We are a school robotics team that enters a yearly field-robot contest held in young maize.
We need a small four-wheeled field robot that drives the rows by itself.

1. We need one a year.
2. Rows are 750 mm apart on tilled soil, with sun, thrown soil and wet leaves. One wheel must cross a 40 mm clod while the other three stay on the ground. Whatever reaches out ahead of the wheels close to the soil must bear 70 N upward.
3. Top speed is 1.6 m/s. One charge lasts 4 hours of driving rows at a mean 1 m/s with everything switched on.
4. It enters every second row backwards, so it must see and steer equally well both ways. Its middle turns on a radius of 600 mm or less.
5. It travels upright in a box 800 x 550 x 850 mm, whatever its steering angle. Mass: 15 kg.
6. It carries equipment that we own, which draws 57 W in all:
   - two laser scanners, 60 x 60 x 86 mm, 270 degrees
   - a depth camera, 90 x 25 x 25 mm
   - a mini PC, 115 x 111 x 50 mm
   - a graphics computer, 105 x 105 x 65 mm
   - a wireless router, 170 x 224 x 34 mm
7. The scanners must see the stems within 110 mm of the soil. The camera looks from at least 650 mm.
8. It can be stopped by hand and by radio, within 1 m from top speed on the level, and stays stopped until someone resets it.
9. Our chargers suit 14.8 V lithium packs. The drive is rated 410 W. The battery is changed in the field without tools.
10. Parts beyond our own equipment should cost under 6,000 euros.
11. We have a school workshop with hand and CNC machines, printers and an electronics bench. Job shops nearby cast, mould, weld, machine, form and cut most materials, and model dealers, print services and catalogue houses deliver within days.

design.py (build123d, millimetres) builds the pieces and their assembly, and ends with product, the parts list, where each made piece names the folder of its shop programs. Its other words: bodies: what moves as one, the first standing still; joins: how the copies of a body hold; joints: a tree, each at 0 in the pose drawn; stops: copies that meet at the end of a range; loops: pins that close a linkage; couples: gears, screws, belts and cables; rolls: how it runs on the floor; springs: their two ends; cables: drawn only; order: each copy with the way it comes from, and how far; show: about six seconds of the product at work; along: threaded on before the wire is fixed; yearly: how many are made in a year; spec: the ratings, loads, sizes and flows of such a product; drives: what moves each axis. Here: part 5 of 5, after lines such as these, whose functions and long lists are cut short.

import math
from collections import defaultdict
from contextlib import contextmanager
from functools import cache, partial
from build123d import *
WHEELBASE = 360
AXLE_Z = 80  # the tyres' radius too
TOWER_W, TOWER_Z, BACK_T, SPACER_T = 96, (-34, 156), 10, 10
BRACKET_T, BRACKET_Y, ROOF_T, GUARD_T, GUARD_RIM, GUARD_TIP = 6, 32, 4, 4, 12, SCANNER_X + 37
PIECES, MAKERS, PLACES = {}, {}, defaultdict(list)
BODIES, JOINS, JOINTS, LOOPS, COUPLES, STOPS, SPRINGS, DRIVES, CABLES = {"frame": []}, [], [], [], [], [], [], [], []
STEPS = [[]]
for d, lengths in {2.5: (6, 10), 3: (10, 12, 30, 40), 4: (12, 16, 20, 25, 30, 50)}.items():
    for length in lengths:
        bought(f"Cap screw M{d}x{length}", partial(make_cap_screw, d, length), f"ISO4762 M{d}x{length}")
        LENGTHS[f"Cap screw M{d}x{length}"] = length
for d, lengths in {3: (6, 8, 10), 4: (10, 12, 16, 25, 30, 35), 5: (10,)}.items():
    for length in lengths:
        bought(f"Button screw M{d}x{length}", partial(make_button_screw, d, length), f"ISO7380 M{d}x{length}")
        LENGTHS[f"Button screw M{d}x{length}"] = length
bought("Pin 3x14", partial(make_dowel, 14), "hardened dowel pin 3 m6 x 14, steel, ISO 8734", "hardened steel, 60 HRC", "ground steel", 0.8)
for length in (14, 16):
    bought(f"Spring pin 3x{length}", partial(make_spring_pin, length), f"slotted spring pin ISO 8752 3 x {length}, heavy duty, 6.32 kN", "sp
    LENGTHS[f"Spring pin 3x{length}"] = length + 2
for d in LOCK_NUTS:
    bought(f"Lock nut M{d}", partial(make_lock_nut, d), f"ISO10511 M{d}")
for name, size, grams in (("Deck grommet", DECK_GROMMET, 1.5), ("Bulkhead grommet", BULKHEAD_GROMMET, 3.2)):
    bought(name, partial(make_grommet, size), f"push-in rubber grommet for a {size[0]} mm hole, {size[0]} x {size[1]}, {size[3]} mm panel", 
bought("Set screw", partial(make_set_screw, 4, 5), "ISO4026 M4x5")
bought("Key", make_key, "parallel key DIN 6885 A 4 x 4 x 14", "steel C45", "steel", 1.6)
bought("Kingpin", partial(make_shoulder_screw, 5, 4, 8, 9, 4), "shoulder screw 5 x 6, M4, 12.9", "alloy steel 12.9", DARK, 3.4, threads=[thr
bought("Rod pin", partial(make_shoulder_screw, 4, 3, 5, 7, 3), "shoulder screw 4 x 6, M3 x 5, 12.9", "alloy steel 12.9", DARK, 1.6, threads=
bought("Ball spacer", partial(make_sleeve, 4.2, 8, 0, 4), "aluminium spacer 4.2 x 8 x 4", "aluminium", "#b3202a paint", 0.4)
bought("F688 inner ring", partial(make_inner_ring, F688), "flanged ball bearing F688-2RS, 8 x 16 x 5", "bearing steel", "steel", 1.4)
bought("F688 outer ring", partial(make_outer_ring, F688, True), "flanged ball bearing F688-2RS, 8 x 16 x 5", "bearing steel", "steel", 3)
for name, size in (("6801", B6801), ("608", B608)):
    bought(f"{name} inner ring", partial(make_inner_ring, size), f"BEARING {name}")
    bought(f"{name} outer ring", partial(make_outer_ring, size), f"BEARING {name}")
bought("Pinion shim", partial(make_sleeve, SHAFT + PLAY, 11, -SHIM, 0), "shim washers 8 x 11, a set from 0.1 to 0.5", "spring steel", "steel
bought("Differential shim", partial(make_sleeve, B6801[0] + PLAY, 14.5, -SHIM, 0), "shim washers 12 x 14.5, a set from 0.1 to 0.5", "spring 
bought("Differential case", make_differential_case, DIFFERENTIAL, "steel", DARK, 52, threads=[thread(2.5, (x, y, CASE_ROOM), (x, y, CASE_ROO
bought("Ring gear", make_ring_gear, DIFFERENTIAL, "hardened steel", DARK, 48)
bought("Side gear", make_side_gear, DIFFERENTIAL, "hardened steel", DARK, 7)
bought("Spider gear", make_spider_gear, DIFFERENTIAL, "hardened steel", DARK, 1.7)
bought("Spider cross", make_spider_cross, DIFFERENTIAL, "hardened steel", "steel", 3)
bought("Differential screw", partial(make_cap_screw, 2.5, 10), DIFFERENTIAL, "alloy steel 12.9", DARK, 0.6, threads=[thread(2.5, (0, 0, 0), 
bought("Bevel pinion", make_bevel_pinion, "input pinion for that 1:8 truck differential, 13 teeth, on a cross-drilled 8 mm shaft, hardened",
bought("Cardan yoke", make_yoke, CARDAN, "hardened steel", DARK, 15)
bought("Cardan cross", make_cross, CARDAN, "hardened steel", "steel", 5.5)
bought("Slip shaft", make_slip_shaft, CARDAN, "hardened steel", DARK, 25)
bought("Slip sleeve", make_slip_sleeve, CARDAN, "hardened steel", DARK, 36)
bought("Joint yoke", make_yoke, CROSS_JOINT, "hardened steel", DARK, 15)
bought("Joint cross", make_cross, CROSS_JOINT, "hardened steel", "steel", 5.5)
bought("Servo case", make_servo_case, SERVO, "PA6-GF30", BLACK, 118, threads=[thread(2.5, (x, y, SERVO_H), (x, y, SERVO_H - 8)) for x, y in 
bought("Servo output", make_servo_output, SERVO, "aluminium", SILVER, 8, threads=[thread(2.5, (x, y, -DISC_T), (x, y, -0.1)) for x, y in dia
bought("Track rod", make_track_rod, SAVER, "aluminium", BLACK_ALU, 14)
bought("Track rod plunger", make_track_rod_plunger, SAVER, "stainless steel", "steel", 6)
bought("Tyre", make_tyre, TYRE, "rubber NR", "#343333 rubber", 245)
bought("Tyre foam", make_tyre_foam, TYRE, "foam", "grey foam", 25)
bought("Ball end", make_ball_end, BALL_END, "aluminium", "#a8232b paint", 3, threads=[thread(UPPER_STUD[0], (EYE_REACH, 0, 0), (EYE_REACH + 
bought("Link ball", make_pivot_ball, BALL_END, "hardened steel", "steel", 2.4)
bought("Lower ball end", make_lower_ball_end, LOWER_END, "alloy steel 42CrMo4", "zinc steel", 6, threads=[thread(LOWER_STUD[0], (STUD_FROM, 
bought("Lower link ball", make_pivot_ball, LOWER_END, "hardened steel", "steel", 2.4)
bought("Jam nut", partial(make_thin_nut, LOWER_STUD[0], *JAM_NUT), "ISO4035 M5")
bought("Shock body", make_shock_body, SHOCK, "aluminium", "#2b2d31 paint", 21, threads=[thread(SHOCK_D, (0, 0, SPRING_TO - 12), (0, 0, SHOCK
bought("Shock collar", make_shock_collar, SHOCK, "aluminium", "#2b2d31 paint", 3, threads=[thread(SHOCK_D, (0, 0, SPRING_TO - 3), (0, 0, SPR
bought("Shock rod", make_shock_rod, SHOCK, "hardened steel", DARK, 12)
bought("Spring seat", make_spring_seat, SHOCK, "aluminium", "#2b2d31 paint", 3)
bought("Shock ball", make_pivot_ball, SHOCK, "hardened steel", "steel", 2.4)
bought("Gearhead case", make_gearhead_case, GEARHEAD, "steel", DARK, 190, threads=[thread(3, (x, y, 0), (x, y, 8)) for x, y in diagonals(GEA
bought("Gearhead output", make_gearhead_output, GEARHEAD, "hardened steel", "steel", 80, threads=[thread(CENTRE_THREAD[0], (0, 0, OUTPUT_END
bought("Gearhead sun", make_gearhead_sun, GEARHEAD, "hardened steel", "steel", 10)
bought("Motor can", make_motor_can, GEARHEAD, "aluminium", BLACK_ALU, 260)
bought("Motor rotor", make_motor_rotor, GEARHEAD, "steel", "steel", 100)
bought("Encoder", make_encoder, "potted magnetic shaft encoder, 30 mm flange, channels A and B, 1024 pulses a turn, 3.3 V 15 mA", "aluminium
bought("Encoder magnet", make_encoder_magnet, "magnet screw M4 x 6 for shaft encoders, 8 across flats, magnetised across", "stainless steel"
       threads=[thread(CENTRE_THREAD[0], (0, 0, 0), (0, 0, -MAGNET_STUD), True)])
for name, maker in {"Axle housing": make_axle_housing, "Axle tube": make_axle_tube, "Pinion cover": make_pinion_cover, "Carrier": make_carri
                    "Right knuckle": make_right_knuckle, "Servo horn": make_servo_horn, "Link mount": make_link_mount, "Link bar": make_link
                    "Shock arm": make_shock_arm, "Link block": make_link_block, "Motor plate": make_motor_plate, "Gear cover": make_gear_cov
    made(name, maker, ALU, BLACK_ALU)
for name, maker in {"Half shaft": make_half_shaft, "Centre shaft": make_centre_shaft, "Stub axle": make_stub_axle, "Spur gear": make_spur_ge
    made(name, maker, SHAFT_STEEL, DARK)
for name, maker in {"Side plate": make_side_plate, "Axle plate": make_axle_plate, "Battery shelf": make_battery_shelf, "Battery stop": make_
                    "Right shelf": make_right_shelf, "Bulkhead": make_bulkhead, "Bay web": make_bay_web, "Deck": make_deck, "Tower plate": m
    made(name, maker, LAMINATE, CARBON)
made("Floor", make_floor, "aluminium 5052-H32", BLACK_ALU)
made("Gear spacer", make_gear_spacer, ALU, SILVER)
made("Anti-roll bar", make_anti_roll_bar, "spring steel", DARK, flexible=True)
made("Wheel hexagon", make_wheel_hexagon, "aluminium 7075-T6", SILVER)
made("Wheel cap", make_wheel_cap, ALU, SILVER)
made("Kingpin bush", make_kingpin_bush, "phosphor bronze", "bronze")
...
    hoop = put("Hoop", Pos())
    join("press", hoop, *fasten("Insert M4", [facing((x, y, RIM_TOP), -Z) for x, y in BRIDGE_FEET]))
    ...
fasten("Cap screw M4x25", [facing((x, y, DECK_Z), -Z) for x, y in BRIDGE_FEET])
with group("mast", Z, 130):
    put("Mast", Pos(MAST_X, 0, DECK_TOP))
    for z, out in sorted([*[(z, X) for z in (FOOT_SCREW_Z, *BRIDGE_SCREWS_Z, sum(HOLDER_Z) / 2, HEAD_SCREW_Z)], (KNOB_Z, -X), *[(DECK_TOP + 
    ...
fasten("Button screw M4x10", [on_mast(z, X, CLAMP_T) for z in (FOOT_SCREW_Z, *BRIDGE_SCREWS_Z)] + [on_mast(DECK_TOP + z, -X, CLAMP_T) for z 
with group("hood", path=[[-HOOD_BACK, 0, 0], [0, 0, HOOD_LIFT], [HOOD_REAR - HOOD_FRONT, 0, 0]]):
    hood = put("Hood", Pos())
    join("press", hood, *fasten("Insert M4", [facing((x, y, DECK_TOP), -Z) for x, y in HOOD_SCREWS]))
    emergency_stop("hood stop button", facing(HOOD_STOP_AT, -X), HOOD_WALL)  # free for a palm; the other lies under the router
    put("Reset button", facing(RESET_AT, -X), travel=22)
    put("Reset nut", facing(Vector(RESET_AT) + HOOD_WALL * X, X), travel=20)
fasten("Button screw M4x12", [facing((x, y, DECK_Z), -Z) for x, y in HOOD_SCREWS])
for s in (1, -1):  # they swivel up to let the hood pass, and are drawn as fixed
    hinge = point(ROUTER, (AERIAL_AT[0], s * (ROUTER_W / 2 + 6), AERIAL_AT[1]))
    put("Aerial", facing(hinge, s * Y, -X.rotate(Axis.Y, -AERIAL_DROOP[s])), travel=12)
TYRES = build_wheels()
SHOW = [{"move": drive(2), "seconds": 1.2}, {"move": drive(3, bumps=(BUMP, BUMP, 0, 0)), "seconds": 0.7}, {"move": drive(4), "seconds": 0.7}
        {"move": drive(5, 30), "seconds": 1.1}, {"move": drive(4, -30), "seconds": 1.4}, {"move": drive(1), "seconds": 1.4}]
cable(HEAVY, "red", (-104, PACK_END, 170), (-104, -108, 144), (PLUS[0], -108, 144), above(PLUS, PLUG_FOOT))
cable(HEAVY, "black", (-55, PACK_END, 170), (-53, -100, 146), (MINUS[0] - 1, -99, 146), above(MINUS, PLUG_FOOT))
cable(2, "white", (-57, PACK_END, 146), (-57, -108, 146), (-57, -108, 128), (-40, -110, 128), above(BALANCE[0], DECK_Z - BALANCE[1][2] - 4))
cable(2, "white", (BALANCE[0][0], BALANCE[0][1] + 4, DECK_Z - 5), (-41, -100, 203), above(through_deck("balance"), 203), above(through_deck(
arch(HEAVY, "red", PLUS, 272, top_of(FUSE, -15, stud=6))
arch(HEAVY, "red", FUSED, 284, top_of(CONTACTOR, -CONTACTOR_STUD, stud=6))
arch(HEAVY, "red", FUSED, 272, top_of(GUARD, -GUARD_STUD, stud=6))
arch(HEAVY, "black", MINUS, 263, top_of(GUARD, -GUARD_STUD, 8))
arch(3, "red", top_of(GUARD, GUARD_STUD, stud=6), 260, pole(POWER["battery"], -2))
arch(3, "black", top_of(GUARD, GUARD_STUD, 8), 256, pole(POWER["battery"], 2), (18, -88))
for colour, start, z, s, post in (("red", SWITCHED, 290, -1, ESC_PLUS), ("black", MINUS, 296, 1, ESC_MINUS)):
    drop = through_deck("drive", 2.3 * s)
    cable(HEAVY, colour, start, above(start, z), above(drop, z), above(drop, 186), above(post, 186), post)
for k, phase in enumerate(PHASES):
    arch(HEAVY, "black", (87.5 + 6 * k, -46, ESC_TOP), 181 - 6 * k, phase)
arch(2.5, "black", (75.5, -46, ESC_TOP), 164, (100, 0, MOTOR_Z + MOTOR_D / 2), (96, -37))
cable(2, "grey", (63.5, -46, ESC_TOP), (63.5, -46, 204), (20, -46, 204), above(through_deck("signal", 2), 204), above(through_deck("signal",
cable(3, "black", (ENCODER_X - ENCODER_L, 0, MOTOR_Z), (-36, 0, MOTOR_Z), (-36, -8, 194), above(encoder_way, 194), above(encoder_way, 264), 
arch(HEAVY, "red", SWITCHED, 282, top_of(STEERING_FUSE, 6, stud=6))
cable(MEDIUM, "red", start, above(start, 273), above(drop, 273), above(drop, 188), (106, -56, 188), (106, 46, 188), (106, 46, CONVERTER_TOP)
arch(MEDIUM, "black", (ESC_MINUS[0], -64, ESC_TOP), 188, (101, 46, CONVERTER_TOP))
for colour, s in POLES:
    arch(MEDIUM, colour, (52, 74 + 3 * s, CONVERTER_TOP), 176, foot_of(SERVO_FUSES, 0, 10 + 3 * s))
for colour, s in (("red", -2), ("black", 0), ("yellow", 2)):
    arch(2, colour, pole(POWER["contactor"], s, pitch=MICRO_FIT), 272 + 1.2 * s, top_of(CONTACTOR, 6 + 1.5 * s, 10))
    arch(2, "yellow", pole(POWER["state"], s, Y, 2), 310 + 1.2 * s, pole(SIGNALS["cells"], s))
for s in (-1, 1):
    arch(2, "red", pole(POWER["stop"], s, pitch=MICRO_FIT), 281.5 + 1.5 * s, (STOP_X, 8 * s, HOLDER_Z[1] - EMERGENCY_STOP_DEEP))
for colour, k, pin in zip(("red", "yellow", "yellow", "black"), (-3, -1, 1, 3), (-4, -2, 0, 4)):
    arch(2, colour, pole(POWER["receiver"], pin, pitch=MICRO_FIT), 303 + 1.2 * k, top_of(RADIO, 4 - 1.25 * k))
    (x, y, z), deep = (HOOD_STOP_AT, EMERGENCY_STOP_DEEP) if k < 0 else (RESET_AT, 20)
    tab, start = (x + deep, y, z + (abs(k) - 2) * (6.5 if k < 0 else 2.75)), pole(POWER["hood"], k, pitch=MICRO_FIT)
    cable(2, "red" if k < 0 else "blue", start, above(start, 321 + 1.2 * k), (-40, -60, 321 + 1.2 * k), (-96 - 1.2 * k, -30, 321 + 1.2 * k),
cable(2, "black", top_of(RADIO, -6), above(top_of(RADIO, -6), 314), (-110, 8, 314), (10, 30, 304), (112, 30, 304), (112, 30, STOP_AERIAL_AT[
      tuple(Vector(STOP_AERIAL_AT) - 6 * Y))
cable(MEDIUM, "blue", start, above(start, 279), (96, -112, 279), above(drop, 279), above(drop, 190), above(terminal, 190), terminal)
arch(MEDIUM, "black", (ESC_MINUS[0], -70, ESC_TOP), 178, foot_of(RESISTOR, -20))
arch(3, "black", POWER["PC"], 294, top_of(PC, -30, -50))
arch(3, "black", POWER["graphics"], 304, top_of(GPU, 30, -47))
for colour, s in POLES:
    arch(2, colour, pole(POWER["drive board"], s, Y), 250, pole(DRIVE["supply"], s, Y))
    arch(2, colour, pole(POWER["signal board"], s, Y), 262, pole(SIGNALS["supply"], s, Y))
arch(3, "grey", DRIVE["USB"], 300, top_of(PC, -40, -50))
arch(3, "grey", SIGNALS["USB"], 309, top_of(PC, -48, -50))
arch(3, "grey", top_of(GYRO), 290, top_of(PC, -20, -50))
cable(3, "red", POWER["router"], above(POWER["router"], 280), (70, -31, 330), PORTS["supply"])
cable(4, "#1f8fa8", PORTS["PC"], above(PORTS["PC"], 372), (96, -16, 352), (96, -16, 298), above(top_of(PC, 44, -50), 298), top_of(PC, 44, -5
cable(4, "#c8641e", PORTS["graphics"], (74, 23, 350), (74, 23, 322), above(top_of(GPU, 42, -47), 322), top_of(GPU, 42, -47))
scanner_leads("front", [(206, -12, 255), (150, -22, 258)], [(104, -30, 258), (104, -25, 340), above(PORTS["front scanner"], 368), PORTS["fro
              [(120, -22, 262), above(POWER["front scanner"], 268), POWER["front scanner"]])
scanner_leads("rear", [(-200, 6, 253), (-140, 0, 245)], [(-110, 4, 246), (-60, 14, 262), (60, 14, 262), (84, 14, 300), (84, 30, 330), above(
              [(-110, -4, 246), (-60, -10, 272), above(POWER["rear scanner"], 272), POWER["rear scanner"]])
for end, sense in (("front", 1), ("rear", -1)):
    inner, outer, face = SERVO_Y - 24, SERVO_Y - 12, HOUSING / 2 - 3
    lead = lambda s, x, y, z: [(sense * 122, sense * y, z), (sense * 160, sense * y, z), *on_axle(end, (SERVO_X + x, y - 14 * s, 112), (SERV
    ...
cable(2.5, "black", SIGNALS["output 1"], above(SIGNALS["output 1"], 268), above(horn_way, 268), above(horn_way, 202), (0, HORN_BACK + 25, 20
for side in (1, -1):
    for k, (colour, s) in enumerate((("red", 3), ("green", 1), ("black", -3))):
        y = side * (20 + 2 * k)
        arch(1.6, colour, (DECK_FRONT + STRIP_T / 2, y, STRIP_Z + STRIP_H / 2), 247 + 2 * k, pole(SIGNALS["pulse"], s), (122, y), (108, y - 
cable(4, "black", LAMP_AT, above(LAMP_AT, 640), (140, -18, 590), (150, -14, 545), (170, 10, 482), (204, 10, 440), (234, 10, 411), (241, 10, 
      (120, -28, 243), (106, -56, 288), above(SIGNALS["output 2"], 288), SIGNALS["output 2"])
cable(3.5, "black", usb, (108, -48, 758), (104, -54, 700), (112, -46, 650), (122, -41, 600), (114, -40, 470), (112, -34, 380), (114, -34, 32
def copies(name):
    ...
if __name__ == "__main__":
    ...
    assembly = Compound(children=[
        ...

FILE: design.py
        *copies("Encoder"),  # Encoder
        *copies("Button screw M4x10"),  # Button screw M4x10
        *copies("Side plate"),  # Side plate
        *copies("Link block"),  # Link block
        *copies("Cap screw M4x12"),  # Cap screw M4x12
        *copies("Button screw M4x12"),  # Button screw M4x12
        *copies("Battery shelf"),  # Battery shelf
        *copies("Battery pad"),  # Battery pad
        *copies("Battery stop"),  # Battery stop
        *copies("Left shelf"),  # Left shelf
        *copies("Steering supply"),  # Steering supply
        *copies("Button screw M3x10"),  # Button screw M3x10
        *copies("Lock nut M3"),  # Lock nut M3
        *copies("Right shelf"),  # Right shelf
        *copies("Speed controller"),  # Speed controller
        *copies("Cardan yoke"),  # Cardan yoke
        *copies("Cardan cross"),  # Cardan cross
        *copies("Slip shaft"),  # Slip shaft
        *copies("Slip sleeve"),  # Slip sleeve
        *copies("Spring pin 3x16"),  # Spring pin 3x16
        *copies("Anti-roll bar"),  # Anti-roll bar
        *copies("Lower link bar"),  # Lower link bar
        *copies("Lower ball end"),  # Lower ball end
        *copies("Lower link ball"),  # Lower link ball
        *copies("Jam nut"),  # Jam nut
        *copies("Button screw M4x30"),  # Button screw M4x30
        *copies("Link bar"),  # Link bar
        *copies("Ball end"),  # Ball end
        *copies("Link ball"),  # Link ball
        *copies("Button screw M4x35"),  # Button screw M4x35
        *copies("Axle housing"),  # Axle housing
        *copies("Differential case"),  # Differential case
        *copies("Ring gear"),  # Ring gear
        *copies("Side gear"),  # Side gear
        *copies("Spider cross"),  # Spider cross
        *copies("Differential screw"),  # Differential screw
        *copies("Spider gear"),  # Spider gear
        *copies("Differential shim"),  # Differential shim
        *copies("Pinion cover"),  # Pinion cover
        *copies("608 inner ring"),  # 608 inner ring
        *copies("608 outer ring"),  # 608 outer ring
        *copies("F688 inner ring"),  # F688 inner ring
        *copies("F688 outer ring"),  # F688 outer ring
        *copies("Bevel pinion"),  # Bevel pinion
        *copies("Pinion shim"),  # Pinion shim
        *copies("Axle tube"),  # Axle tube
        *copies("Cap screw M3x12"),  # Cap screw M3x12
        *copies("Link mount"),  # Link mount
        *copies("Carrier"),  # Carrier
        *copies("Button screw M3x8"),  # Button screw M3x8
        *copies("Half shaft"),  # Half shaft
        *copies("Joint yoke"),  # Joint yoke
        *copies("Joint cross"),  # Joint cross
        *copies("Stub axle"),  # Stub axle
        *copies("Left knuckle"),  # Left knuckle
        *copies("Kingpin bush"),  # Kingpin bush
        *copies("Kingpin"),  # Kingpin
        *copies("Wheel hexagon"),  # Wheel hexagon
        *copies("Spring pin 3x14"),  # Spring pin 3x14
        *copies("Right knuckle"),  # Right knuckle
        *copies("Axle plate"),  # Axle plate
        *copies("Servo case"),  # Servo case
        *copies("Servo output"),  # Servo output
        *copies("Cap screw M2.5x10"),  # Cap screw M2.5x10
        *copies("Servo horn"),  # Servo horn
        *copies("Cap screw M2.5x6"),  # Cap screw M2.5x6
        *copies("Track rod"),  # Track rod
        *copies("Track rod plunger"),  # Track rod plunger
        *copies("Rod pin"),  # Rod pin
        *copies("Cap screw M4x20"),  # Cap screw M4x20
        *copies("Ball spacer"),  # Ball spacer
        *copies("Button screw M4x25"),  # Button screw M4x25
        *copies("Lock nut M4"),  # Lock nut M4
        *copies("Bulkhead"),  # Bulkhead
        *copies("Bulkhead grommet"),  # Bulkhead grommet
        *copies("Shock arm"),  # Shock arm
        *copies("Bay web"),  # Bay web
        *copies("Shock body"),  # Shock body
        *copies("Shock rod"),  # Shock rod
        *copies("Shock ball"),  # Shock ball
        *copies("Spring seat"),  # Spring seat
        *copies("Spring"),  # Spring
        *copies("Shock collar"),  # Shock collar
        *copies("Cap screw M4x30"),  # Cap screw M4x30
        *copies("Scanner bracket"),  # Scanner bracket
        *copies("Insert M3"),  # Insert M3
        *copies("Scanner body"),  # Scanner body
        *copies("Scanner window"),  # Scanner window
        *copies("Scanner roof"),  # Scanner roof
        *copies("Tapping screw 2.9x9.5"),  # Tapping screw 2.9x9.5
        *copies("Scanner spacer"),  # Scanner spacer
        *copies("Tower back"),  # Tower back
        *copies("Tower plate"),  # Tower plate
        *copies("Tapping screw 2.9x13"),  # Tapping screw 2.9x13
        *copies("Cap screw M3x30"),  # Cap screw M3x30
        *copies("Tower foot"),  # Tower foot
        *copies("Cap screw M3x40"),  # Cap screw M3x40
        *copies("Cap screw M4x50"),  # Cap screw M4x50
        *copies("Deck"),  # Deck
        *copies("Deck grommet"),  # Deck grommet
        *copies("Corner bracket"),  # Corner bracket
        *copies("Button screw M4x16"),  # Button screw M4x16
        *copies("Servo fuses"),  # Servo fuses
        *copies("Balance socket"),  # Balance socket
        *copies("Brake resistor"),  # Brake resistor
        *copies("Deck rim"),  # Deck rim
        *copies("Light strip"),  # Light strip
        *copies("Horn hanger"),  # Horn hanger
        *copies("Insert M4"),  # Insert M4
        *copies("Horn strap"),  # Horn strap
        *copies("Horn"),  # Horn
        *copies("Horn nut"),  # Horn nut
        *copies("Tapping screw 3.5x16"),  # Tapping screw 3.5x16
        *copies("Battery socket"),  # Battery socket
        *copies("Mini PC"),  # Mini PC
        *copies("Graphics computer"),  # Graphics computer
        *copies("Gyro"),  # Gyro
        *copies("Main fuse"),  # Main fuse
        *copies("Steering fuse"),  # Steering fuse
        *copies("Battery guard"),  # Battery guard
        *copies("Contactor"),  # Contactor
        *copies("Stop receiver"),  # Stop receiver
        *copies("Standoff"),  # Standoff
        *copies("Power board"),  # Power board
        *copies("Control board"),  # Control board
        *copies("Button screw M3x6"),  # Button screw M3x6
        *copies("Battery"),  # Battery
        *copies("Battery strap"),  # Battery strap
        *copies("Battery plug"),  # Battery plug
        *copies("Balance plug"),  # Balance plug
        *copies("Hoop"),  # Hoop
        *copies("Aerial jack"),  # Aerial jack
        *copies("Aerial jack nut"),  # Aerial jack nut
        *copies("Aerial"),  # Aerial
        *copies("Mast"),  # Mast
        *copies("Slot nut"),  # Slot nut
        *copies("Stop holder"),  # Stop holder
        *copies("Stop button body"),  # Stop button body
        *copies("Stop button head"),  # Stop button head
        *copies("Stop button nut"),  # Stop button nut
        *copies("Stop button contacts"),  # Stop button contacts
        *copies("Router"),  # Router
        *copies("Router cap"),  # Router cap
        *copies("Lower router bracket"),  # Lower router bracket
        *copies("Upper router bracket"),  # Upper router bracket
        *copies("Mast head"),  # Mast head
        *copies("Lamp base"),  # Lamp base
        *copies("Lamp lens"),  # Lamp lens
        *copies("Camera cradle"),  # Camera cradle
        *copies("Camera"),  # Camera
        *copies("Cap screw M4x16"),  # Cap screw M4x16
        *copies("Thumb screw"),  # Thumb screw
        *copies("Hood"),  # Hood
        *copies("Reset button"),  # Reset button
        *copies("Reset nut"),  # Reset nut
        *copies("Rim"),  # Rim
        *copies("Tyre"),  # Tyre
        *copies("Tyre foam"),  # Tyre foam
        *copies("Wheel cap"),  # Wheel cap
        *copies("Button screw M5x10"),  # Button screw M5x10
    ])

product = {
    "name": "Four-wheeled field robot",
    "yearly": 1,  # a school team's contest robot
    "pieces": {name: entry for name, entry in PIECES.items() if PLACES[name]},
    "bodies": BODIES,
    "joins": JOINS,
    "joints": JOINTS,
    "stops": STOPS,
    "loops": LOOPS,
    "couples": COUPLES,
    "springs": SPRINGS,
    "drives": DRIVES,
    "rolls": {"along": [1, 0, 0], "wheels": [["front differential", tyre] for tyre in TYRES["front"]], "driven_by": "front differential"},
    "cables": CABLES,
    "order": STEPS[0],
    "show": SHOW,
    "spec": {"size": [710, None, 770], "grams": 15000, "volts": 14.8, "watts": 410, "run_hours": 4,
             # a scanner's guard rides over a hard clod
             "loads": [{"on": "Scanner bracket-1", "newtons": 70, "way": [0, 0, 1], "at": [WHEELBASE / 2 + GUARD_TIP - 18, 0, AXLE_Z + TOWER_Z[0]]}]},
}
